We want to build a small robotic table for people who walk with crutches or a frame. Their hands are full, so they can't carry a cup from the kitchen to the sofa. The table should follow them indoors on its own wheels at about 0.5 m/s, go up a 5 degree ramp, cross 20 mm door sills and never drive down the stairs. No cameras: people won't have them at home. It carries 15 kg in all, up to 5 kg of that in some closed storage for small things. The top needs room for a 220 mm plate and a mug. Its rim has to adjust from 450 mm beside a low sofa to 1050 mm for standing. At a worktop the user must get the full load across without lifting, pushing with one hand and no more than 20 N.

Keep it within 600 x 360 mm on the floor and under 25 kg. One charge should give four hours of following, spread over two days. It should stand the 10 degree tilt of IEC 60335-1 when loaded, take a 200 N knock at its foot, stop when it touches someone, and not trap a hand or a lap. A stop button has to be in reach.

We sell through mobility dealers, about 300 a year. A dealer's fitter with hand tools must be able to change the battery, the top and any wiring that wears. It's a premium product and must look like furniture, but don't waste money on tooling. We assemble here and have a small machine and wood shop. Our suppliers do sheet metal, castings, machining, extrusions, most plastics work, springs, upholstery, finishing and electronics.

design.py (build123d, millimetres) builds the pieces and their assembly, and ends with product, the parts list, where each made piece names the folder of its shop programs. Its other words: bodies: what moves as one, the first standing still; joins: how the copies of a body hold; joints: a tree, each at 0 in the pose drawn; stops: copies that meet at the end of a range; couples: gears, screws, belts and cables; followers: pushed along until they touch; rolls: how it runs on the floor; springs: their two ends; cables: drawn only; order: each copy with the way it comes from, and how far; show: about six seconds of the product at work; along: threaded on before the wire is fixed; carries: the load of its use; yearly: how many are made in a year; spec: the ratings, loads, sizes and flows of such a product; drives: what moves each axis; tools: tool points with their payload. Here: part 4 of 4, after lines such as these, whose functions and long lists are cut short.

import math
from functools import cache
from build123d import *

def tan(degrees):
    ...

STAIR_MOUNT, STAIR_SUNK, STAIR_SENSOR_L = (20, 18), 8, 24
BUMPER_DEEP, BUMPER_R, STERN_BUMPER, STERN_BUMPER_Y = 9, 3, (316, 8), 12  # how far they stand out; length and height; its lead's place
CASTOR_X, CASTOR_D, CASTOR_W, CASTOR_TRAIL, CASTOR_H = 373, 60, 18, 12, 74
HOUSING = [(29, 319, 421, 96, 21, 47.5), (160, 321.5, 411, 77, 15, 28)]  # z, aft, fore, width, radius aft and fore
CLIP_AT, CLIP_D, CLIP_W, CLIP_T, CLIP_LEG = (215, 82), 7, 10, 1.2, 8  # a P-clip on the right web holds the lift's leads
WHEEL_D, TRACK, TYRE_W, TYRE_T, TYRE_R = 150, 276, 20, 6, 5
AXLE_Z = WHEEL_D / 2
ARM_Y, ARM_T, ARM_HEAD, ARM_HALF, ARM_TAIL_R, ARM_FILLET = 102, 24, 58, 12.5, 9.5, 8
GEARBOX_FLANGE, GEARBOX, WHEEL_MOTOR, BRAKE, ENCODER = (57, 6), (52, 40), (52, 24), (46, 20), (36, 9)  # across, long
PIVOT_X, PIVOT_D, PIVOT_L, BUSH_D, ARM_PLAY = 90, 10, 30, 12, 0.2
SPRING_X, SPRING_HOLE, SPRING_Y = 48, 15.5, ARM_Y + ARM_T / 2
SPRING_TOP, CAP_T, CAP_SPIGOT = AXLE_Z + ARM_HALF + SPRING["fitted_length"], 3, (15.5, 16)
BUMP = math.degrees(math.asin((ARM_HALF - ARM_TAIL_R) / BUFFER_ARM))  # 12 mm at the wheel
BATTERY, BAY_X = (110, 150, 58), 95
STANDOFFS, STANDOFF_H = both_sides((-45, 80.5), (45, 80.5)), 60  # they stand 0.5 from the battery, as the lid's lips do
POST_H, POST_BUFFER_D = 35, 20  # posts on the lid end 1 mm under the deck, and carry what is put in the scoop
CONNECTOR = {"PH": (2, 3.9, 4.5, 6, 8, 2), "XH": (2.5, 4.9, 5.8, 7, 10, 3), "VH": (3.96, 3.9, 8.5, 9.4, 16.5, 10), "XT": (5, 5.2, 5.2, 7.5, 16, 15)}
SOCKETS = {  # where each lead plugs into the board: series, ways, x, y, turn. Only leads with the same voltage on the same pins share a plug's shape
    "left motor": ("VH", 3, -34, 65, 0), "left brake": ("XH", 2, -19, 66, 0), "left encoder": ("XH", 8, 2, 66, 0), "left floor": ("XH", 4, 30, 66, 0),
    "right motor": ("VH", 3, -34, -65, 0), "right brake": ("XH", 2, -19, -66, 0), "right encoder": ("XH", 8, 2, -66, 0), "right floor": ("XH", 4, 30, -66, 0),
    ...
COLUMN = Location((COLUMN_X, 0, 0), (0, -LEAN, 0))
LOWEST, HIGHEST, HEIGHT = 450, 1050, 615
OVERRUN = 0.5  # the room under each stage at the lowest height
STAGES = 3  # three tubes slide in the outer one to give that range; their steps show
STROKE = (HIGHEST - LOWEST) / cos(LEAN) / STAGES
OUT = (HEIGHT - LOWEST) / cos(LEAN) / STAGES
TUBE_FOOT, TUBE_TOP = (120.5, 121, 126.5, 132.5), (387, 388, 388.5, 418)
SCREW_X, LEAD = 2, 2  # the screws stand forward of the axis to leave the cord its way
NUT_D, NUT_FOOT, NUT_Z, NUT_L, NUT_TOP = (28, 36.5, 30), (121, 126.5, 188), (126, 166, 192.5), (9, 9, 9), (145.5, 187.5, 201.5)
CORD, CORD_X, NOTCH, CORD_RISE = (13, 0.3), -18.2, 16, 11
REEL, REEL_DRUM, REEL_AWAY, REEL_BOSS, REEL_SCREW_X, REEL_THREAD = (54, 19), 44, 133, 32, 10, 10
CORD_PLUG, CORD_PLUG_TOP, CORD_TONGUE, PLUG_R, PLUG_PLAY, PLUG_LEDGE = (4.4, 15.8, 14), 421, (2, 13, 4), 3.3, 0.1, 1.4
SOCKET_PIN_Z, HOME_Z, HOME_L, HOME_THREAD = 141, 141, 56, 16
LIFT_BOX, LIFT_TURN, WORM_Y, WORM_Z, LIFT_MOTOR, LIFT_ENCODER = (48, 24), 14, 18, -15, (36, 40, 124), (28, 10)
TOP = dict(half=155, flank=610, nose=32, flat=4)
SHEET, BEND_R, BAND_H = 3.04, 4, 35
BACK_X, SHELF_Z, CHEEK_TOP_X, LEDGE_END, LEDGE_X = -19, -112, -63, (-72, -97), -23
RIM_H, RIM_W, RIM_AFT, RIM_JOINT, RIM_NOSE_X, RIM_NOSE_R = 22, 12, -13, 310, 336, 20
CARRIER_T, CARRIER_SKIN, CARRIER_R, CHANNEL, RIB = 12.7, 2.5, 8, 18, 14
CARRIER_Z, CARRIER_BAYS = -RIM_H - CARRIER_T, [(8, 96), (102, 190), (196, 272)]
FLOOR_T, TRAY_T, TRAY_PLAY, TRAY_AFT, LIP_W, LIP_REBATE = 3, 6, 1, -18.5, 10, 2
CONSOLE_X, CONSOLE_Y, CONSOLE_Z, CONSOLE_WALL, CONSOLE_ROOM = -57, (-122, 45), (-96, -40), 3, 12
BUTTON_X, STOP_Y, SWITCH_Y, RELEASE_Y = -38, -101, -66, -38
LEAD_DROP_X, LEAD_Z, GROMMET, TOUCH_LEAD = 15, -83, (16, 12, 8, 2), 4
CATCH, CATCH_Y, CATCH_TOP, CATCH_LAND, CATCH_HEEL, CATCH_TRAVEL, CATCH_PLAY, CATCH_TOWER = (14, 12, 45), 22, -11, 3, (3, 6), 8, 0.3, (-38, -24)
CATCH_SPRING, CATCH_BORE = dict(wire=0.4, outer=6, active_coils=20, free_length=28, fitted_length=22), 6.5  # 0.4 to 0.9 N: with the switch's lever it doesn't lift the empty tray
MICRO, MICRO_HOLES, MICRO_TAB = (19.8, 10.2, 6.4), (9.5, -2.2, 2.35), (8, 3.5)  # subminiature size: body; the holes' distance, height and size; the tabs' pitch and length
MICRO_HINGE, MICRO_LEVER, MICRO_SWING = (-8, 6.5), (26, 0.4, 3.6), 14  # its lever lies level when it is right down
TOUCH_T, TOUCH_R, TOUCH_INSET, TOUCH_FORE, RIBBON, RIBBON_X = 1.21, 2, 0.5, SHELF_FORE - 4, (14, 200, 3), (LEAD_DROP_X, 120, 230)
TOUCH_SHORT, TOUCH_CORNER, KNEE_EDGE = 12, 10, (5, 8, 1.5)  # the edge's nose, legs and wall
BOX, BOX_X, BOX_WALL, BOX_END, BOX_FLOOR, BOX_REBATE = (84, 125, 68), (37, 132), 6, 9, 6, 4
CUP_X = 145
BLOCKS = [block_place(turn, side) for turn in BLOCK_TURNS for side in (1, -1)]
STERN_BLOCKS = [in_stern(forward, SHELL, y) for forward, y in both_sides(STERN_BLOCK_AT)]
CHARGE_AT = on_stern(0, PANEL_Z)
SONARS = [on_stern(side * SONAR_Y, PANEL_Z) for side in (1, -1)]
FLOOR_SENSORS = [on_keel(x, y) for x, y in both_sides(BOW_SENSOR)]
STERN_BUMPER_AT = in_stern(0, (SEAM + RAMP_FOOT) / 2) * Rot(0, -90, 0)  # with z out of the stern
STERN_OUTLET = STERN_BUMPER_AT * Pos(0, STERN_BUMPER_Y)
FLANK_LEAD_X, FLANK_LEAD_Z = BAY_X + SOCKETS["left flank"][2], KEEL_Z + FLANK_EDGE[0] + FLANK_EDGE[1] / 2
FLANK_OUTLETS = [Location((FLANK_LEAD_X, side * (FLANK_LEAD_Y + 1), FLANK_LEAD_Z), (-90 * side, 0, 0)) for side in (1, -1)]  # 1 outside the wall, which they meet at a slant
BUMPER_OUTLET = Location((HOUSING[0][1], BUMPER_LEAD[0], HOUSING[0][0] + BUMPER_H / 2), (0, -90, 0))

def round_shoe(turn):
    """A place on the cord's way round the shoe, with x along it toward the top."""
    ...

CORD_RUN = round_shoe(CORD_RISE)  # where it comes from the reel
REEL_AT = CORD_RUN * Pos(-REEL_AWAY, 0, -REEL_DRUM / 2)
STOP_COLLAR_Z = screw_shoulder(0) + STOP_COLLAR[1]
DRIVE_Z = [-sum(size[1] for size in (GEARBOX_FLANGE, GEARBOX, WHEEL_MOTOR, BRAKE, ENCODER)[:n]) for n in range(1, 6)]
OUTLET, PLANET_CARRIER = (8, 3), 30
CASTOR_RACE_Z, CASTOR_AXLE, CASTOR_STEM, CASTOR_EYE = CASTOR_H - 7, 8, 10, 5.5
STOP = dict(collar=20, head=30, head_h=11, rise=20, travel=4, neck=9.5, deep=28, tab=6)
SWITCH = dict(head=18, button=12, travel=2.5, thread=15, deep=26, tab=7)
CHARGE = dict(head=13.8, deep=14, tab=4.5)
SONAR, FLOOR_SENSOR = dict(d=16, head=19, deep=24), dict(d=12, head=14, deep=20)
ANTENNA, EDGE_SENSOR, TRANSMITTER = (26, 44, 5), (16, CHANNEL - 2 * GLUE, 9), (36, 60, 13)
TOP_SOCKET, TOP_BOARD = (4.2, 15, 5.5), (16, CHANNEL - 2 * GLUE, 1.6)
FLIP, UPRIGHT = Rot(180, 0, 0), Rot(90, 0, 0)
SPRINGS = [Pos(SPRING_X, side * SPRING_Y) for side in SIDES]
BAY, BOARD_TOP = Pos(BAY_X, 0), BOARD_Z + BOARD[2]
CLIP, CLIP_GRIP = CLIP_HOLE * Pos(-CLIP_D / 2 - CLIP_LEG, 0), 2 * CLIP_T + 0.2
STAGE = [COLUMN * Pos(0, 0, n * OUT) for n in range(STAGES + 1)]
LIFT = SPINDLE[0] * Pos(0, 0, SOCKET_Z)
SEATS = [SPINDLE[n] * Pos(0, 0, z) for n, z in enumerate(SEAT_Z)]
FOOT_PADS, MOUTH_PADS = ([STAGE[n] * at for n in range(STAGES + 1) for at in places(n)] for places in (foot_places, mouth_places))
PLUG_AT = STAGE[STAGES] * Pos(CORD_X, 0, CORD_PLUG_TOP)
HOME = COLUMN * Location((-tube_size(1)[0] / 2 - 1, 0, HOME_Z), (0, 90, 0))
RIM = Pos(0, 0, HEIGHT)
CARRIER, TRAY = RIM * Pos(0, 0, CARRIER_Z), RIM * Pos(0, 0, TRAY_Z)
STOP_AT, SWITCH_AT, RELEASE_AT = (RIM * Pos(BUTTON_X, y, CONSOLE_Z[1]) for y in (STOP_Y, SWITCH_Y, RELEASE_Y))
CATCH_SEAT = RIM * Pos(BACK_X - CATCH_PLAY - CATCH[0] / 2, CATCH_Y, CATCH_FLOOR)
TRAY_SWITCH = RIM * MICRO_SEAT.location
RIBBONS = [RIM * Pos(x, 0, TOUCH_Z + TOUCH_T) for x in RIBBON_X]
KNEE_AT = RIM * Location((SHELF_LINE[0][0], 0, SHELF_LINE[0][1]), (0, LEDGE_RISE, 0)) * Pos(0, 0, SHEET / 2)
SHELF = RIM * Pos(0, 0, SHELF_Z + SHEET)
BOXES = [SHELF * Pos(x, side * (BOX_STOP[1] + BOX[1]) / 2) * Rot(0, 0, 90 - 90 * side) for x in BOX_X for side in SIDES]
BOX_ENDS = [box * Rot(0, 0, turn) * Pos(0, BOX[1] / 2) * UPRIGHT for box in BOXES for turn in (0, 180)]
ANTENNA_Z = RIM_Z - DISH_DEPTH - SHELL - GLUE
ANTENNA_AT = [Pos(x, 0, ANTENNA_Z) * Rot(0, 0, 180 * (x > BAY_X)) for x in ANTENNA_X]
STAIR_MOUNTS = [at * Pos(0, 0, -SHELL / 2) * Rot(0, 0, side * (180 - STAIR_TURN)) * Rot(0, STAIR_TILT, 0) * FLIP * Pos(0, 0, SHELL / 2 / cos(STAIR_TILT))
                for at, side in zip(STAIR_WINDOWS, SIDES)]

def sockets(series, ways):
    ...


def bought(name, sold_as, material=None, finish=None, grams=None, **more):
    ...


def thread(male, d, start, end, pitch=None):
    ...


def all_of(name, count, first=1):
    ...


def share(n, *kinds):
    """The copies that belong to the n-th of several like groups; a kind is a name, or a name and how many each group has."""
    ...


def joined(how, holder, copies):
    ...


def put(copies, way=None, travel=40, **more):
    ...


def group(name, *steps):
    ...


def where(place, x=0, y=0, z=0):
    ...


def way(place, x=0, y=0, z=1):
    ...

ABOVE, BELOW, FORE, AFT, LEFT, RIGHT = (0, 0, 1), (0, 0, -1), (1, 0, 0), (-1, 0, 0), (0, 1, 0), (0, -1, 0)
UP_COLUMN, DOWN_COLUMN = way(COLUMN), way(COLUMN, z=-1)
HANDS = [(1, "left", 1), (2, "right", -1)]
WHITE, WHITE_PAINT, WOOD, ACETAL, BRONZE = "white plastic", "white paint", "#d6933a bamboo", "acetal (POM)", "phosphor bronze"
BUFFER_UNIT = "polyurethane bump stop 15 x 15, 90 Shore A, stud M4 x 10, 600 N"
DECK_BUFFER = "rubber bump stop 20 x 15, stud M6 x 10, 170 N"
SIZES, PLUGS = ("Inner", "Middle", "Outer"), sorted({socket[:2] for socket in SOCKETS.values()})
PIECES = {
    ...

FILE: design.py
    **bought("Middle retaining ring", "flat wire snap ring for a 24 bore, 0.5 thick, groove 25 x 0.6", "spring steel", "oiled spring steel", 0.45, flexible=True),
    **bought("Upper retaining ring", "flat wire snap ring for a 32 bore, 0.5 thick, groove 33.2 x 0.6", "spring steel", "oiled spring steel", 0.8, flexible=True),
    **bought("Key sleeve", "needle bearing inner ring IR 15 x 18 x 16.5", "bearing steel 100Cr6", "bright steel", 10),
    **bought("Grommet", "rubber grommet for a 12 mm hole, 12 x 8, 3 mm panel", "rubber", "black rubber", 1.03, flexible=True),
    **bought("Key", "parallel key DIN6885 A 3 x 3 x 16, steel C45", "steel C45", "bright steel", 1.08),
    **bought("Bump stop stud", BUFFER_UNIT, "zinc steel", "zinc steel", 2.9, threads=[thread(True, 4, 0, -10)]),
    **bought("Bump stop rubber", BUFFER_UNIT, "polyurethane rubber", "black rubber", 2.7),
    **bought("Rebound ring", "polyurethane spring 20 x 10 x 15, 95 Shore A, 650 N/mm", "polyurethane rubber", "red rubber", 4.2),
    **bought("Deck buffer stud", DECK_BUFFER, "zinc steel", "zinc steel", 5.9, threads=[thread(True, 6, 0, -10)]),
    **bought("Deck buffer rubber", DECK_BUFFER, "rubber NR", "black rubber", 4.8),
    **bought("Right clip", f"nylon P-clip {CLIP_D} mm, 10 wide, M4, black", "PA6", "black plastic", 0.7, flexible=True),
    **{name: piece for post, long, grams in (("Lid standoff", STANDOFF_H, 43.8), ("Deck post", POST_H, 25.3))
       for name, piece in bought(post, f"male-female hexagon standoff M6 x {long} + 10, 10 across flats, brass", "brass", "brass", grams,
                                 threads=[thread(True, 6, -1.5, -10), thread(False, 6, long, long - 12)]).items()},
    **bought("Tub spacer", "round spacer M4 x 5, bore 4.3, outside 8, ABS", "ABS", WHITE, 0.2),
    **bought("Panel nut M16", "thin panel nut M16x1, hexagon 19, 2.5 thick, brass", "brass", "nickel", 2.62, threads=[thread(False, 16, 0, 2.5, 1)]),
    **bought("Panel nut M12", "thin panel nut M12x1, hexagon 14, 2 thick, brass", "brass", "nickel", 1.1, threads=[thread(False, 12, 0, 2, 1)]),
    **bought("Home nut", "thin panel nut M8x1, hexagon 13, 4 thick, brass", "brass", "nickel", 3.46, threads=[thread(False, 8, 0, 4, 1)]),
    **{name: piece for pin in ("Short pin", "Ear pin")
       for name, piece in bought(pin, "slotted spring pin ISO 8752 3 x 5, heavy duty, 6.32 kN", "spring steel", "oiled spring steel", 0.17, flexible=True).items()},
    **bought("Socket dowel", "ISO2338 5x12"), **bought("Shoe screw", "ISO7380 M3x10"), **bought("Stop pin", "ISO2338 3x26"), **bought("Ear screw", "ISO4762 M3x5"),
    **bought("Skid screw", "ISO7380 M4x16"), **bought("Reel screw", "ISO7380 M4x10"), **bought("Console screw", "ISO7380 M4x10"), **bought("Switch screw", "TAPPING 2.2x13"),
    **bought("Dowel", "ISO2338 4x12"), **bought("Insert", "INSERT M4x8"), **bought("Board standoff", "STANDOFF M3x8"),
    **bought("Guide magnet", "MAGNET 6x3"), **bought("Box magnet", "MAGNET 6x3"),
    **bought("Block screw", "ISO4762 M6x50"), **bought("Spring screw", "ISO4762 M6x90"), **bought("Gearbox screw", "ISO4762 M4x14"),
    **bought("Lift motor screw", "ISO4762 M3x20"), **bought("Head screw", "ISO4762 M8x20"), **bought("Flange screw", "ISO4762 M4x12"), **bought("Flange nut", "CLINCH M4"),
    **bought("Wheel screw", "ISO7380 M4x10"), **bought("Stern screw", "ISO7380 M4x10"), **bought("Housing screw", "ISO7380 M4x12"),
    **bought("Deck screw", "ISO7380 M4x16"), **bought("Tub screw", "ISO7380 M4x16"), **bought("Board screw", "ISO7380 M3x6"),
    **bought("Clip screw", "ISO4762 M4x14"), **bought("Clip washer", "ISO7089 M4"), **bought("Clip nut", "ISO10511 M4"),
    **bought("Castor bolt", "ISO7380 M6x50"), **bought("Castor nut", "ISO7040 M6"), **bought("Socket screw", "ISO7380 M6x16"), **bought("Nose screw", "WOOD 3.5x25"),
    **bought("Cup", "coffee cup", "porcelain", WHITE, 90, prop=True), **bought("Saucer", "saucer", "porcelain", WHITE, 90, prop=True),
}
CONNECTORS = [copy for series, ways in PLUGS for copy in all_of(f"Connector {series}{ways}", len(sockets(series, ways)))]
DRIVE_CASE = ("Wheel gearbox", "Wheel motor", "Wheel brake", "Wheel encoder")
LIFT_CASE = ["Lift gearbox-1", "Lift motor-1", "Lift encoder-1"]
BUTTON_CASES = ["Stop button body-1", "Main switch body-1", "Brake release body-1"]
TOP_MODULE = ["Top carrier-1", "Top band-1", "Under shelf-1", "Back wall-1", "Edge sensor-1", "Top socket-1", "Top floor-1", "Rim nose-1", "Box guide-1", "Touch plate-1",
              *share(1, ("Head screw", 2), ("Flange screw", 6), ("Flange nut", 6), ("Rim strip", 2), ("Nose screw", 2), ("Box stop", 2), ("Guide magnet", 4)),
              *share(1, "Console", ("Console screw", 3), "Catch spring", "Stop button nut", "Stop button contacts", ("Grommet", 2), ("Ribbon switch", 3), "Knee edge", "Tray switch body", ("Switch screw", 2)),
              *BUTTON_CASES, *all_of("Insert", 3, 7), *all_of("Panel nut M16", 2, 3)]
TUBES = ["Outer tube-1", "Second tube-1", "Third tube-1", "Inner tube-1"]
# Each tube's pads: the pad, its shim, and the way that both come from
TUBE_PADS = [[(f"{kind} pad-{n}", f"{kind} shim-{n}", way(places[n - 1], outward, 0, 0))
              for kind, places, row, outward in (("Glide", FOOT_PADS, stage - 1, 1), ("Mouth", MOUTH_PADS, stage, -1)) if 0 <= row < STAGES for n in range(4 * row + 1, 4 * row + 5)]
             for stage in range(STAGES + 1)]
EAR_FIXINGS = [all_of("Ear pin", 2), all_of("Ear pin", 2, 3), all_of("Ear screw", 2)]
STAGE_PARTS = [[tube, f"{size} lead nut-1", *fixings, *(copy for *copies, _ in pads for copy in copies)] for tube, size, fixings, pads in zip(TUBES[1:], SIZES, EAR_FIXINGS, TUBE_PADS[1:])]

BODIES = {
    "base": ["Chassis plate-1"],
    **{f"{hand} arm": share(n, "Swing arm", ("Pivot bush", 2), ("Wheel bearing outer", 2), *DRIVE_CASE, ("Gearbox screw", 4)) for n, hand, _ in HANDS},
    **{f"{hand} wheel": share(n, "Wheel axle", ("Wheel bearing inner", 2), "Bearing spacer", "Axle circlip", "Wheel hub", "Tyre", ("Wheel screw", 4), "Gearbox shaft", "Key") for n, hand, _ in HANDS},
    "castor fork": ["Castor fork-1", *share(1, ("Skid block", 2), "Castor bolt", "Castor nut", "Castor skid", ("Skid screw", 4))], "castor wheel": ["Castor wheel-1"],
    "inner screw": ["Inner lead screw-1", "Lift bearing inner-1", "Lift circlip-1", "Lift worm wheel-1"],
    "second stage": [*STAGE_PARTS[0], "Middle bearing outer-1", "Middle retaining ring-1"],
    "middle screw": ["Middle lead screw-1", "Middle bearing inner-1", "Middle circlip-1", "Key sleeve-1", *all_of("Screw key", 2)],
    "third stage": [*STAGE_PARTS[1], "Upper bearing outer-1", "Upper retaining ring-1"],
    "outer screw": ["Outer lead screw-1", "Upper bearing inner-1", "Upper circlip-1", "Stop pin-1", *all_of("Upper key", 2)],
    "top": [*STAGE_PARTS[2], "Column head-1", "Cord plug-1", *all_of("Short pin", 2, 3), *TOP_MODULE],
    "tray": ["Tray-1", "Tray lip-1", *all_of("Tray runner", 2), "Saucer-1", "Cup-1"], "tray catch": ["Tray catch-1"], "tray switch lever": ["Tray switch lever-1"],
    **{f"box {n}": share(n, "Box bottom", ("Box side", 2), ("Box end", 2), ("Box magnet", 2)) + ["Transmitter-1"] * (n == 2) for n in range(1, 5)},
    "stop button": ["Stop button head-1"], "switch button": ["Main switch button-1"], "release button": ["Brake release button-1"],
}

JOINS = [
    *joined("weld", "Chassis plate-1", all_of("Spine web", 2)), *joined("weld", "Castor plate-1", all_of("Spine web", 2)),
    *[join for n in (1, 2) for join in (
        *joined("press", f"Pivot block-{n}", share(n, ("Dowel", 2))), *joined("press", f"Swing arm-{n}", share(n, ("Pivot bush", 2))),
        *joined("press", f"Wheel axle-{n}", share(n, ("Wheel bearing inner", 2))), [f"Tyre-{n}", f"Wheel hub-{n}", "overmould"])],
    *joined("press", "Battery lid-1", all_of("Board standoff", 4)), ["Battery pad-1", "Battery lid-1", "glue"],
    *joined("solder", "Control board-1", [*CONNECTORS, "Stop receiver-1"]),  # the header is soldered; its plug, which pulls out, is drawn as one with it
    *[[f"{which} bearing inner-1", f"{size} lead screw-1", "press"] for which, size in zip(("Lift", "Middle", "Upper"), SIZES)],
    *joined("press", "Middle lead screw-1", all_of("Screw key", 2)), *joined("press", "Outer lead screw-1", [*all_of("Upper key", 2), "Stop pin-1"]),
    *[[pad, tube, "press"] for tube, pads in zip(TUBES, TUBE_PADS) for pad, _, _ in pads],
    *joined("press", "Inner lead nut-1", EAR_FIXINGS[0]), *joined("press", "Middle lead nut-1", EAR_FIXINGS[1]),
    ["Outer tube-1", "Column socket-1", "glue"], ["Inner tube-1", "Column head-1", "glue"],
    *joined("press", "Column socket-1", share(1, ("Short pin", 2), ("Socket dowel", 4))), *joined("press", "Column head-1", all_of("Short pin", 2, 3)),
    *joined("glue", "Deck shell-1", share(1, ("Shell block", 4), ("Stern block", 2), ("Radio module", 2), ("Stair mount", 2), "Column seal", "Stern bumper", "Left flank edge", "Right flank edge")),
    ["Charge cap-1", "Charge socket-1", "press"],
    *joined("glue", "Tub floor-1", all_of("Tub spacer", 4)), *joined("glue", "Castor housing-1", share(1, ("Housing ledge", 2), "Bumper")),
    # The knurled inserts are pressed in hot
    *[[insert, block, "press"] for insert, block in zip(all_of("Insert", 6), share(1, ("Shell block", 4), ("Stern block", 2)))],
    *joined("press", "Console-1", all_of("Insert", 3, 7)),
    *joined("glue", "Under shelf-1", [*all_of("Ribbon switch", 3), "Knee edge-1"]), *joined("glue", "Touch plate-1", all_of("Ribbon switch", 3)),
    *joined("weld", "Top band-1", ["Under shelf-1", "Back wall-1"]), ["Back wall-1", "Under shelf-1", "weld"],
    *joined("press", "Back wall-1", all_of("Flange nut", 4)), *joined("press", "Under shelf-1", all_of("Flange nut", 2, 5)),
    *joined("glue", "Top carrier-1", ["Edge sensor-1", "Top socket-1", "Top floor-1", *all_of("Rim strip", 2)]),  # elastic glue, as unlike materials meet
    ["Box guide-1", "Under shelf-1", "glue"], *joined("glue", "Box guide-1", all_of("Box stop", 2)),
    *[join for n in (1, 2) for join in joined("glue", f"Box stop-{n}", share(n, ("Guide magnet", 2)))],
    *joined("glue", "Tray-1", ["Tray lip-1", *all_of("Tray runner", 2)]),  # the runners' etched backs take epoxy, as on a machine's slideways
    *[join for n in range(1, 5) for join in (
        *joined("glue", f"Box bottom-{n}", share(n, ("Box side", 2), ("Box end", 2))),
        *[[side, end, "glue"] for side in share(n, ("Box side", 2)) for end in share(n, ("Box end", 2))])],
    *[[f"Box magnet-{n}", f"Box end-{n}", "glue"] for n in range(1, 9)],
    ["Transmitter-1", "Box bottom-2", "rests"], ["Saucer-1", "Tray-1", "rests"], ["Cup-1", "Saucer-1", "rests"],
]

LIFT_RANGE = [round(STOP_COLLAR_Z - NUT_FOOT[0] - OUT, 2), round(STROKE - OUT, 2)]
STAGE_RANGES = [LIFT_RANGE, *[[round(-OUT - OVERRUN, 2), LIFT_RANGE[1]]] * (STAGES - 1)]
WORKTOP = 84  # each stage's rise when the top docks at a worktop
LIFTS = [("lift", "base", "second stage", "Inner"), ("second lift", "second stage", "third stage", "Middle"), ("third lift", "third stage", "top", "Outer")]
JOINTS = [
    *[joint for n, hand, side in HANDS for joint in (
        {"name": f"{hand} suspension", "type": "hinge", "on": "base", "moves": f"{hand} arm", "at": [PIVOT_X, side * SPRING_Y, AXLE_Z], "axis": [0, 1, 0], "range": [0, round(BUMP, 1)]},
        {"name": f"{hand} wheel", "type": "hinge", "on": f"{hand} arm", "moves": f"{hand} wheel", "at": [0, side * TRACK / 2, AXLE_Z], "axis": [0, 1, 0]})],
    {"name": "castor swivel", "type": "hinge", "on": "base", "moves": "castor fork", "at": [CASTOR_X, 0, CASTOR_RACE_Z], "axis": [0, 0, 1]},
    {"name": "castor wheel", "type": "hinge", "on": "castor fork", "moves": "castor wheel", "at": [CASTOR_X + CASTOR_TRAIL, 0, CASTOR_D / 2], "axis": [0, 1, 0]},
    *[joint for n, (name, below, above, screw) in enumerate(LIFTS) for joint in (
        {"name": name, "type": "slide", "on": below, "moves": above, "at": where(STAGE[n], z=TUBE_TOP[n]), "axis": UP_COLUMN, "range": STAGE_RANGES[n]},
        {"name": f"{screw.lower()} screw", "type": "hinge", "on": below, "moves": f"{screw.lower()} screw", "at": where(SEATS[n]), "axis": UP_COLUMN})],
    {"name": "tray", "type": "slide", "on": "top", "moves": "tray", "at": where(TRAY, CUP_X), "axis": list(AFT), "range": [0, RIM_NOSE_X - BACK_X],
     "comes_out": True, "lifts_off": True, "after": {"tray catch": CATCH_TRAVEL}, "holds_by": ["Tray catch-1", "Tray-1"]},
    {"name": "tray catch", "type": "slide", "on": "top", "moves": "tray catch", "at": where(CATCH_SEAT, z=CATCH[2] / 2), "axis": list(BELOW), "range": [0, CATCH_TRAVEL]},
    {"name": "tray switch", "type": "hinge", "on": "top", "moves": "tray switch lever", "at": where(TRAY_SWITCH, *MICRO_HINGE, MICRO[2] / 2), "axis": list(AFT), "range": [0, MICRO_SWING]},
    *[{"name": f"box {n}", "type": "slide", "on": "top", "moves": f"box {n}", "at": where(box), "axis": way(box, 0, 1, 0), "range": [0, TOP["half"]],
       "comes_out": True, "holds_by": [f"Guide magnet-{n}", f"Box magnet-{2 * n}"]} for n, box in enumerate(BOXES, 1)],
    *[{"name": name, "type": "slide", "on": "top", "moves": body, "at": where(at), "axis": list(BELOW), "range": [0, kind["travel"]]} for name, body, at, kind in (
        ("stop button", "stop button", STOP_AT, STOP), ("main switch", "switch button", SWITCH_AT, SWITCH), ("brake release", "release button", RELEASE_AT, SWITCH))],
]

ORDER = [
    put("Chassis plate-1"), put(all_of("Spine web", 2), ABOVE), put("Castor plate-1", BELOW),
    group("castor", put(["Castor stem-1", "Castor fork-1", "Castor wheel-1"]), put("Skid block-1", LEFT), put("Skid block-2", RIGHT), put("Castor bolt-1", LEFT, 60), put("Castor nut-1", RIGHT)),
    put("@castor", BELOW),
    put("Clip screw-1", RIGHT), put("Right clip-1", LEFT, 15), put("Clip washer-1", LEFT, 15), put("Clip nut-1", LEFT, 15),
    put(all_of("Bump stop stud", 2) + all_of("Bump stop rubber", 2), ABOVE), put(all_of("Rebound ring", 2), ABOVE),
    *[step for n, hand, side in HANDS for outboard, inboard in [((0, side, 0), (0, -side, 0))] for step in (
        group(f"{hand} pivot", put(f"Pivot block-{n}"), put(share(n, ("Dowel", 2)), BELOW)),
        group(f"{hand} wheel", put(f"Wheel hub-{n}"), put(f"Tyre-{n}", in_place="poured")),  # injection-moulded round the hub
        group(f"{hand} motor", put(share(n, *DRIVE_CASE, "Gearbox shaft")), put(f"Key-{n}", FORE)),
        group(f"{hand} drive", put(f"Swing arm-{n}"), put(f"Pivot bush-{2 * n - 1}", inboard), put(f"Pivot bush-{2 * n}", outboard),
              put(f"Wheel axle-{n}", outboard),  # it stands on its flange while the bearings are pressed on by their inner rings
              put([f"Wheel bearing outer-{2 * n}", f"Wheel bearing inner-{2 * n}"], inboard), put(f"Bearing spacer-{n}", inboard),
              put([f"Wheel bearing outer-{2 * n - 1}", f"Wheel bearing inner-{2 * n - 1}"], inboard), put(f"Axle circlip-{n}", inboard),
              put(f"@{hand} motor", inboard), put(share(n, ("Gearbox screw", 4)), inboard, 15),
              put(f"@{hand} pivot", inboard), put(f"Pivot screw-{n}", outboard, 50),
              put(f"@{hand} wheel", outboard), put(share(n, ("Wheel screw", 4)), outboard)),
        put(f"@{hand} drive", ABOVE, 120), put([f"Block screw-{n}", f"Block screw-{n + 2}"], ABOVE, 60),
        put(f"Spring sleeve-{n}", ABOVE, 100), put(f"Arm spring-{n}", ABOVE, 60), put(f"Spring cap-{n}", ABOVE), put(f"Spring screw-{n}", ABOVE, 100))],
    put(all_of("Lid standoff", 4), ABOVE), put("Battery-1", ABOVE, 80),
    group("lid", put("Battery lid-1"), put(all_of("Board standoff", 4), BELOW), put("Battery pad-1", BELOW)),
    put("@lid", ABOVE), put(all_of("Deck post", 4), ABOVE),
    group("board", put("Control board-1"), put([*CONNECTORS, "Stop receiver-1"], ABOVE)), put("@board", ABOVE), put(all_of("Board screw", 4), ABOVE),
    put(all_of("Deck buffer stud", 4) + all_of("Deck buffer rubber", 4), ABOVE),
    *[group(tube, put(tube), *[put(copy, coming, 8) for pad, strip, coming in pads for copy in (strip, pad)]) for tube, pads in zip(TUBES, TUBE_PADS)],
    *[group(f"{size.lower()} screw", put(f"{size} lead screw-1"), put(f"{key}-1", way(COLUMN, 1, 0, 0), 10), put(f"{key}-2", way(COLUMN, -1, 0, 0), 10),
            *[put("Key sleeve-1", DOWN_COLUMN)] * (size == "Middle"), put([f"{which} bearing outer-1", f"{which} bearing inner-1"], DOWN_COLUMN), put(f"{which} circlip-1", DOWN_COLUMN))
      for size, which, key in (("Middle", "Middle", "Screw key"), ("Outer", "Upper", "Upper key"))],
    group("socket", put("Column socket-1"), put(all_of("Socket dowel", 4)[::2], LEFT), put(all_of("Socket dowel", 4)[1::2], RIGHT), put("Cord shoe-1", DOWN_COLUMN), put("Shoe screw-1", DOWN_COLUMN)),
    # Each tube comes down over the one inside it, so that the pads of mouth and foot needn't pass each other
    group("column", put("Inner lead nut-1"), put("@middle screw", UP_COLUMN), put("Middle retaining ring-1", UP_COLUMN, 260),
          put("Middle lead nut-1", UP_COLUMN, 280), put("@outer screw", UP_COLUMN, 220), put("Upper retaining ring-1", UP_COLUMN, 260),
          put("Outer lead nut-1", UP_COLUMN, 220), put("Stop pin-1", LEFT), put("Inner lead screw-1", DOWN_COLUMN, 240),
          put("@Inner tube-1", UP_COLUMN, 300), put("Ear screw-1", LEFT), put("Ear screw-2", RIGHT), put("Column head-1", UP_COLUMN), put("Short pin-3", LEFT), put("Short pin-4", RIGHT),
          put("@Third tube-1", UP_COLUMN, 380), put("Ear pin-3", LEFT), put("Ear pin-4", RIGHT),
          put("@Second tube-1", UP_COLUMN, 440), put("Ear pin-1", LEFT), put("Ear pin-2", RIGHT), put("@Outer tube-1", UP_COLUMN, 480),
          put("@socket", DOWN_COLUMN, 80), put("Short pin-1", LEFT), put("Short pin-2", RIGHT),
          put(["Lift bearing outer-1", "Lift bearing inner-1"], DOWN_COLUMN), put("Lift circlip-1", DOWN_COLUMN),
          put([*LIFT_CASE, "Lift worm wheel-1"], DOWN_COLUMN), put(all_of("Lift motor screw", 3), DOWN_COLUMN),
          put("Home sensor-1", way(HOME, z=-1), 60), put("Home nut-1", way(HOME, z=-1))),
    put("@column", UP_COLUMN, 100), put(all_of("Socket screw", 8)[::2], LEFT), put(all_of("Socket screw", 8)[1::2], RIGHT),
    put("Cord reel-1", ABOVE, 80), put(all_of("Reel screw", 2), LEFT), put("Cord plug-1", UP_COLUMN),  # a worn cord is unlatched, and draws the new one in
    group("tub", put("Tub floor-1"), put(all_of("Tub spacer", 4), ABOVE),
          *[step for n, at in enumerate(FLOOR_SENSORS, 1) for step in (put(f"Floor sensor-{n}", way(at)), put(f"Panel nut M12-{n + 1}", way(at, z=-1)))]),
    put("@tub", DOWN_COLUMN, 200), put(all_of("Tub screw", 4), BELOW),
    group("housing", put("Castor housing-1"), put(all_of("Housing ledge", 2), BELOW, 60), put("Bumper-1", ABOVE, 140)),
    put("@housing", DOWN_COLUMN, 160), put(all_of("Housing screw", 2), BELOW, 80), put("Castor skid-1", BELOW), put(all_of("Skid screw", 4), BELOW),
    *[group(block.lower(), put(block), put(f"Insert-{n}", way(at, z=-1)))
      for n, (block, at) in enumerate(zip(share(1, ("Shell block", 4), ("Stern block", 2)), BLOCKS + STERN_BLOCKS), 1)],
    *[group(f"stair sensor {n}", put(f"Stair mount-{n}"), put(f"Stair sensor-{n}", way(at)), put(f"Panel nut M12-{n + 3}", way(at))) for n, at in enumerate(STAIR_MOUNTS, 1)],
    group("deck", put("Deck shell-1"), put([f"@shell block-{n}" for n in range(1, 5)], BELOW), put(["@stern block-1", "@stern block-2"], BELOW),
          put(all_of("Radio module", 2), BELOW, 140), put("Column seal-1", ABOVE), put("Stern bumper-1", way(STERN_BUMPER_AT)), put("Left flank edge-1", LEFT), put("Right flank edge-1", RIGHT),
          put(["Charge socket-1", *all_of("Sonar", 2)], way(CHARGE_AT), 60), put([*all_of("Panel nut M16", 2), "Panel nut M12-1"], way(CHARGE_AT, z=-1)), put("Charge cap-1", way(CHARGE_AT)),
          put(["@stair sensor 1", "@stair sensor 2"], way(CHARGE_AT, z=-1), 60)),
    # All other leads are plugged in while the board lies open; the deck's own are plugged in as it comes down
    put("@deck", UP_COLUMN, 600), put(all_of("Deck screw", 4), BELOW), put(all_of("Stern screw", 2), way(STERN_BLOCKS[0], z=-1)),
    group("catch", put("Tray catch-1"), put("Catch spring-1", BELOW)),
    group("console", put("Console-1"), put(all_of("Insert", 3, 7), FORE), put([*BUTTON_CASES, "Stop button head-1", "Main switch button-1", "Brake release button-1"], ABOVE),
          put(["Stop button nut-1", *all_of("Panel nut M16", 2, 3)], path=[[0, 0, -32], [40, 0, 0]]), put("Stop button contacts-1", FORE),
          put(["Tray switch body-1", "Tray switch lever-1"], FORE), put(all_of("Switch screw", 2), FORE), put("@catch", FORE)),
    group("top", put("Under shelf-1"), put("Back wall-1", ABOVE), put("Top band-1", ABOVE, 120), put(all_of("Flange nut", 6), BELOW, 10), put("Box guide-1", LEFT, 280), put(all_of("Box stop", 2), ABOVE),
          *[put(f"Guide magnet-{n}", way(box, 0, 1, 0)) for n, box in enumerate(BOXES, 1)],
          put("Top carrier-1", ABOVE), put(all_of("Flange screw", 6), ABOVE), put(["Edge sensor-1", "Top socket-1", "Grommet-1"], ABOVE), put("Grommet-2", AFT),
          put("@console", path=[[-4, 0, 0], [0, 0, 110]]), put(all_of("Console screw", 3), FORE, 15), put("Knee edge-1", way(KNEE_AT, -1, 0, 0)),
          put(all_of("Ribbon switch", 3), BELOW), put("Touch plate-1", BELOW),
          put("Top floor-1", ABOVE), put(all_of("Rim strip", 2), ABOVE)),
    put("@top", UP_COLUMN, 140), put(all_of("Head screw", 2), ABOVE), put("Rim nose-1", ABOVE), put(all_of("Nose screw", 2), BELOW),
    *[step for n, box in enumerate(BOXES, 1) for step in (
        *[step for end in (2 * n - 1, 2 * n) for step in [group(f"end {end}", put(f"Box end-{end}"), put(f"Box magnet-{end}", way(BOX_ENDS[end - 1])))]],
        group(f"box {n}", put(f"Box bottom-{n}"), put(share(n, ("Box side", 2)), ABOVE),
              *[put(f"@end {end}", way(BOX_ENDS[end - 1], z=-1)) for end in (2 * n - 1, 2 * n)], *[put("Transmitter-1", ABOVE, 80)] * (n == 2)),
        put(f"@box {n}", way(box, 0, 1, 0), 160))],
    group("tray", put("Tray-1"), put("Tray lip-1", ABOVE), put(all_of("Tray runner", 2), BELOW)),
    put("@tray", ABOVE), put("Saucer-1", ABOVE), put("Cup-1", ABOVE),
]


def cable(d, finish, *corners):
    """A cable from corner to corner, with bends of 3.4 diameters' radius; a corner is a body and a point."""
    bodies, points = [body for body, _ in corners], [Vector(*point) for _, point in corners]
    runs = [(b - a).normalized() for a, b in zip(points, points[1:])]
    through = [(bodies[0], points[0], runs[0])]
    for body, point, before, after in zip(bodies[1:], points[1:], runs, runs[1:]):
        setback = 3.4 * d * tan(before.get_angle(after) / 2)
        through += [(body, point - before * setback, before), (body, point + after * setback, after)]
    through.append((bodies[-1], points[-1], runs[-1]))
    return {"d": d, "finish": finish, "through": [[body, [round(v, 2) for v in point], [round(v, 3) for v in run]] for body, point, run in through]}


def lead(socket, d, lane, *corners, finish="grey rubber"):
    """It rises from its plug on the board to the height of its lane; corners without a body are on the base."""
    series, _, x, y, _ = SOCKETS[socket]
    corners = [(BAY_X + x, y, BOARD_TOP + CONNECTOR[series][4]), (BAY_X + x, y, lane), *corners]
    return cable(d, finish, *[corner if isinstance(corner[0], str) else ("base", corner) for corner in corners])


def drive_lead(hand, side, part, size, top, d, lane, **more):
    y = side * (ARM_Y + top - size[1] / 2)
    return lead(f"{hand} {part}", d, lane, (f"{hand} arm", (0, y, lane)), (f"{hand} arm", (0, y, AXLE_Z + size[0] / 2 + OUTLET[1])), **more)


def panel_lead(socket, place, deep, d, lane, **more):
    turn = where(place, z=-deep - 3.6 * d)
    return lead(socket, d, lane, (*turn[:2], lane), turn, where(place, z=-deep), **more)


def clipped(up, aside, aft, fore):
    """Two corners, so far aft and forward of the clip, of a lead that passes it so far above and beside its middle."""
    x, y, z = where(CLIP, -up, 0, CLIP_D / 2 + CLIP_T + aside)
    return (x - aft, y, z), (x + fore, y, z)


def top_lead(d, lane, *corners, finish="grey rubber"):
    """It runs aft from the top's socket along its lane of the carrier's channel; corners are measured from the rim."""
    start = where(PLUG_AT, TOP_SOCKET[0] / 2 - TOP_BOARD[0], lane, TOP_SOCKET[2] + TOP_BOARD[2] / 2)
    return cable(d, finish, ("top", start), *[("top", where(RIM, *corner)) for corner in corners])


def button_lead(d, lane, drop, across, z, y, tabs, **more):
    """Down through one grommet, aft through the other, and along the console to a button's tabs."""
    x, turn = LEAD_DROP_X + drop, BUTTON_X + across
    return top_lead(d, lane, (x, lane, CHANNEL_Z), (x, lane, z), (turn, lane, z), (turn, y, z), (turn, y, CONSOLE_Z[1] - tabs), **more)


POWER, RADIO_Z, CHANNEL_Z = "black rubber", ANTENNA_Z - 2.8, CARRIER_Z + CARRIER_SKIN + 6
WORM = LIFT * Rot(0, 0, LIFT_TURN) * Pos(0, WORM_Y, WORM_Z)
TRAY_TAB, TRAY_LEAD_Z = where(TRAY_SWITCH, MICRO_TAB[0], -MICRO[1] / 2 - MICRO_TAB[1], MICRO[2] / 2), HEIGHT + LEAD_Z - 6
STOP_TAB = where(STOP_AT, 4.4, 6.65, -STOP["deep"] - STOP["tab"])
STAIR_TAIL, REEL_LEAD = STAIR_SUNK + STAIR_SENSOR_L, where(REEL_AT, -REEL[0] / 2 - 16)

# Rails
#   25.6 V, 10 A: the battery, through its protection board and the 10 A fuse F1, clamped by D1. The charge socket (29.2 V, 2 A) joins it behind F2 and a blocking diode,
#     and tells the controller to stand still.
#   25.6 V, 1 A, switched: through fuse F3 and the main switch to the 5 V converter, and on through the tray switch to the stop button's two contacts. Each stops the table without the controller:
#     contact A feeds the coil of relay K1; contact B feeds the brakes, the 12 V for the wheel bridges' gates and the lift bridge's enable, and precharges the drives' rail through 220 ohms.
#     The tray switch, a break contact, cuts the feed of both: while the tray is on its way, wheels and lift are dead and the brakes on. The table starts again only at a new command.
#     The stop receiver has two relay contacts, one behind each of the stop button's. They close only while the tag's coded signal comes, so its stop key, or a lost signal, does the same.
#   25.6 V, 10 A, drives: through K1's contact to the two wheel bridges and the lift bridge. A diode returns braking current to the battery when K1 is open.
#     The controller reads this rail before it closes K1, and doesn't start if the contact has welded.
#   25.6 V, 0.4 A, by hand: while the release button is held, it feeds and switches both brakes straight from F3, even with the table off or stopped, or flat on its charger.
#   5 V, 1 A: converter U1, for encoders, sensors and radio modules; the top has a fuse of its own.   3.3 V, 0.3 A: regulator U2, for the controller U4.   12 V, 60 mA: regulator U3.
#     While the table waits, the controller opens K1, and with it Q7 cuts the feed of the 12 V, and Q8 the 5 V of the stop receiver and of all leads but the stern antenna's, which has a plug of its own.
# Leads, each named as its socket on the board
#   left, right motor: three-phase bridges (6.5 A), 2.1 A rated, 5.6 A peak, each with a shunt and a fault line, so the controller feels a push of 20 N; 3 x 0.75 mm2.
#   left, right brake: low-side switches, 0.2 A, each with its fuse; 2 x 0.14 mm2. Together they hold 69 N and stop the laden table at 2 m/s2, half of what pitches it.
#   left, right encoder: Hall and quadrature signals to the controller; 8 cores.
#   lift motor: bridge (40 milliohms), 5.2 A rated, limited to 5.6 A; 2 x 0.75 mm2. It runs only while the wheels stand. Going up it backs off when its current rises,
#     going down when the touch plate is pressed.   lift encoder, home: controller inputs; 4 cores.
#   stair and floor sensors: 0 to 3 V, each to an analogue input.   sonars, antennas: controller inputs and serial ports; 4 cores each.
#   bumper, stern bumper, left and right flank: side by side on a watched input; 2 cores each.
#   top: 12 cores, through the reel and its flat cord to the top's socket, and on to stop button, main switch, release button, ribbon switches with the knee edge (a watched input) and edge sensor.
#     Two cores run on from the stop button to the tray switch.
#   battery: 2 x 1.5 mm2.   charger: 2 x 0.34 mm2.
# The leads to the deck are drawn without the 150 mm of slack that lets it come off
CABLES = [
    lead("battery", 5, 152, (BAY_X + 85, -48, 152), (BAY_X + 85, -48, 70), (BAY_X + BATTERY[0] / 2, -48, 70), finish="red rubber"),
    panel_lead("charger", CHARGE_AT, CHARGE["deep"] + CHARGE["tab"], 4, 148, finish="red rubber"),
    *[line for (n, hand, side), stair in zip(HANDS, STAIR_MOUNTS) for line in (
        drive_lead(hand, side, "motor", WHEEL_MOTOR, DRIVE_Z[1], 4, 150, finish=POWER),
        drive_lead(hand, side, "brake", BRAKE, DRIVE_Z[2], 2.5, 142, finish=POWER),
        drive_lead(hand, side, "encoder", ENCODER, DRIVE_Z[3], 3.5, 146),
        panel_lead(f"{hand} sonar", SONARS[n - 1], SONAR["deep"], 2.5, 137),
        panel_lead(f"{hand} stair", stair * FLIP, STAIR_TAIL, 2.5, 140),
        lead(f"{hand} floor", 2.5, 140, where(FLOOR_SENSORS[n - 1], z=-90), where(FLOOR_SENSORS[n - 1], z=-FLOOR_SENSOR["deep"])),
        lead(f"{hand} flank", 2, 140, (FLANK_LEAD_X, side * 138, 140), (FLANK_LEAD_X, side * 138, FLANK_LEAD_Z), where(FLANK_OUTLETS[n - 1], z=-1)))],
    *[lead(f"{end} antenna", 2.5, RADIO_Z, where(at, 45, y, RADIO_Z - ANTENNA_Z), where(at, ANTENNA[0] / 2, y, RADIO_Z - ANTENNA_Z))
      for end, at, y in zip(("stern", "bow"), ANTENNA_AT, (10, 0))],
    lead("bumper", 2, 140, (170, 24, 140), (250, 24, 140), (290, 24, 95), (328, 24, 80), where(BUMPER_OUTLET, z=-9), where(BUMPER_OUTLET)),
    lead("stern bumper", 2, 144, (-28, STERN_BUMPER_Y, 144), where(STERN_OUTLET, z=-62), where(STERN_OUTLET)),
    lead("lift motor", 4, 150, (166, -22, 150), *clipped(1.4, 0, 27, 17), (250, -18, 150), where(WORM, -104, 0, 60), where(WORM, -104, 0, LIFT_MOTOR[0] / 2), finish=POWER),
    lead("lift encoder", 2.5, 140, (160, -14, 140), *clipped(-1.55, 1.55, 34, 9), where(WORM, -LIFT_MOTOR[2] - 24), where(WORM, -LIFT_MOTOR[2] - LIFT_ENCODER[1])),

    lead("home", 2.5, 137, (157, -27, 137), *clipped(-1.55, -1.55, 38, 24), (258, -26, 134), where(HOME, z=-HOME_L - 14), where(HOME, z=-HOME_L)),
    lead("top", 4, 146, (REEL_LEAD[0], 0, 146), REEL_LEAD, where(REEL_AT, -REEL[0] / 2), finish="yellow rubber"),
    {"d": CORD[1], "finish": "white plastic", "through": [
        ["base", where(REEL_AT, REEL[0] / 2, 0, REEL_DRUM / 2), way(CORD_RUN, 1, 0, 0)], *[["base", where(at), way(at, 1, 0, 0)] for at in map(round_shoe, (CORD_RISE, -40, -90))],
        ["top", where(PLUG_AT, z=-CORD_PLUG[2]), UP_COLUMN]]},
    top_lead(2.5, 6.5, (BACK_X + EDGE_SENSOR[0], 6.5, CHANNEL_Z)),
    button_lead(3, -2, -1, -4.4, LEAD_Z - 1.5, STOP_Y + 6.65, STOP["deep"] + STOP["tab"], finish="yellow rubber"),
    button_lead(2, 2.4, -1, 0, LEAD_Z + 1, SWITCH_Y, SWITCH["deep"] + SWITCH["tab"]),
    button_lead(2, 0, 2.6, 4, LEAD_Z + 2.4, RELEASE_Y, SWITCH["deep"] + SWITCH["tab"]),
    top_lead(1.5, 0.5, (LEAD_DROP_X, 0.5, CHANNEL_Z), (LEAD_DROP_X, 0.5, SHELF_Z)),
    *[cable(1.5, "grey rubber", ("top", where(a, RIBBON[0] / 2, 0, RIBBON[2] / 2)), ("top", where(b, -RIBBON[0] / 2, 0, RIBBON[2] / 2))) for a, b in zip(RIBBONS, RIBBONS[1:])],
    cable(1.5, "grey rubber", ("top", where(KNEE_AT, KNEE_EDGE[1], 0, -SHEET / 2 - 1)), ("top", where(RIM, LEDGE_X, 0, SHELF_Z - RIBBON[2] / 2)),
          ("top", where(RIBBONS[0], -RIBBON[0] / 2, 0, RIBBON[2] / 2))),
    cable(2, "yellow rubber", *[("top", point) for point in (TRAY_TAB, (*TRAY_TAB[:2], TRAY_LEAD_Z), (*STOP_TAB[:2], TRAY_LEAD_Z), STOP_TAB)]),
]

product = {
    "name": "Varomo mobile robotic assistance table",
    "yearly": 300,
    "pieces": PIECES,
    "bodies": BODIES,
    "joins": JOINS,
    "joints": JOINTS,
    "stops": [
        *[{"joint": f"{hand} suspension", "at": at, "between": [f"Swing arm-{n}", f"{stop}-{n}"]} for n, hand, _ in HANDS for at, stop in ((0, "Rebound ring"), (round(BUMP, 1), "Bump stop rubber"))],
        {"joint": "tray", "at": 0, "between": ["Tray-1", "Rim nose-1"]},
        *[{"joint": "tray catch", "at": at, "between": ["Tray catch-1", "Console-1"]} for at in (0, CATCH_TRAVEL)],
        {"joint": "lift", "at": LIFT_RANGE[1], "between": ["Outer lead nut-1", "Stop pin-1"]},
        *[{"joint": name, "at": low, "between": [f"{screw} lead nut-1", below]} for (name, _, _, screw), (low, _), below in
          zip(LIFTS, STAGE_RANGES, ("Inner lead screw-1", "Inner lead nut-1", "Middle lead nut-1"))],
        *[{"joint": f"box {n}", "at": 0, "between": [f"Box end-{2 * n}", "Box guide-1"]} for n in range(1, 5)],
    ],
    "couples": [
        {"follows": "inner screw", "drive": "lift", "ratio": -360 / LEAD, "between": ["Inner lead screw-1", "Inner lead nut-1"]},
        {"follows": "middle screw", "drive": "inner screw", "ratio": 1, "between": ["Screw key-1", "Inner lead screw-1"]},
        {"follows": "second lift", "drive": "middle screw", "ratio": -LEAD / 360, "between": ["Middle lead nut-1", "Middle lead screw-1"]},
        {"follows": "outer screw", "drive": "middle screw", "ratio": 1, "between": ["Upper key-1", "Middle lead screw-1"]},
        {"follows": "third lift", "drive": "outer screw", "ratio": -LEAD / 360, "between": ["Outer lead nut-1", "Outer lead screw-1"]},
    ],
    "followers": [{"joint": "tray switch", "between": ["Tray switch lever-1", "Tray catch-1"], "toward": -1}],
    "springs": [
        *[{"copy": f"Arm spring-{n}", "from": ["base", where(at, z=SPRING_TOP)], "to": [f"{hand} arm", where(at, z=AXLE_Z + ARM_HALF)]} for (n, hand, _), at in zip(HANDS, SPRINGS)],
        {"copy": "Catch spring-1", "from": ["top", where(CATCH_SEAT)], "to": ["tray catch", where(CATCH_SEAT, z=CATCH_SPRING["fitted_length"])]},
    ],
    "rolls": {"along": list(FORE), "wheels": [["left wheel", "Tyre-1"], ["right wheel", "Tyre-2"], ["castor wheel", "Castor wheel-1"]]},
    "drives": [
        *[{"joint": f"{hand} wheel", "by": [f"Wheel gearbox-{n}", f"Gearbox shaft-{n}"], "rated": 3, "peak": 8, "speed": 458, "brake": True} for n, hand, _ in HANDS],
        # The top moves three times as far as the first stage: 610 N at 20 mm/s, for which screws and keys ask 2.9 N m at a friction of 0.15.
        # At that friction top, payload and pads ask 390 N at a worktop, and 605 at full height, where the pads stand closest.
        # It has no brake of its own: the screws lock themselves
        {"joint": "lift", "by": ["Lift gearbox-1", "Lift worm wheel-1"], "rated": 1830, "peak": 2000, "speed": 6.7, "brake": True},
    ],
    # With the full payload it stands 10 degrees up to a height of 615, and 6 at 1050. It travels at 615 or lower, and rises further only where the tilt sensor finds the floor level;
    # at a sill, which the stair sensors see, it first lowers the top to 450
    "tools": [{"on": "Tray-1", "at": where(TRAY, CUP_X, 0, TRAY_T), "payload_kg": 15}],
    "carries": [{"on": ["Tray-1"], "newtons": 150}],
    "cables": CABLES,
    "order": ORDER,
    "show": [
        {"move": {"lift": -OUT}, "seconds": 0.6},
        {"move": {"roll": -300}, "seconds": 1.1},
        {"move": {"lift": WORKTOP}, "seconds": 1},
        {"move": {"tray catch": CATCH_TRAVEL}, "seconds": 0.2},
        {"move": {"tray": 260, "box 2": 90}, "seconds": 0.8},
        {"move": {"tray": 0, "box 2": 0}, "seconds": 0.7},
        {"move": {"tray catch": 0}, "seconds": 0.2},
        {"move": {"lift": LIFT_RANGE[1]}, "seconds": 0.6},
        {"move": {"lift": 0}, "seconds": 0.8},
        {"move": {"roll": 0, "castor swivel": 180}, "seconds": 0.9},
    ],
    "spec": {"size": [530, 336, None], "grams": 20000, "volts": 25.6, "watts": 200, "run_hours": 4,
             "loads": [{"on": "Castor housing-1", "newtons": 200, "way": list(AFT), "at": [HOUSING[0][2], 0, HOUSING[0][0] + 10]},  # a knock
                       {"on": "Under shelf-1", "newtons": 50, "way": list(BELOW), "at": where(SHELF, BOX_X[1])}]},
}
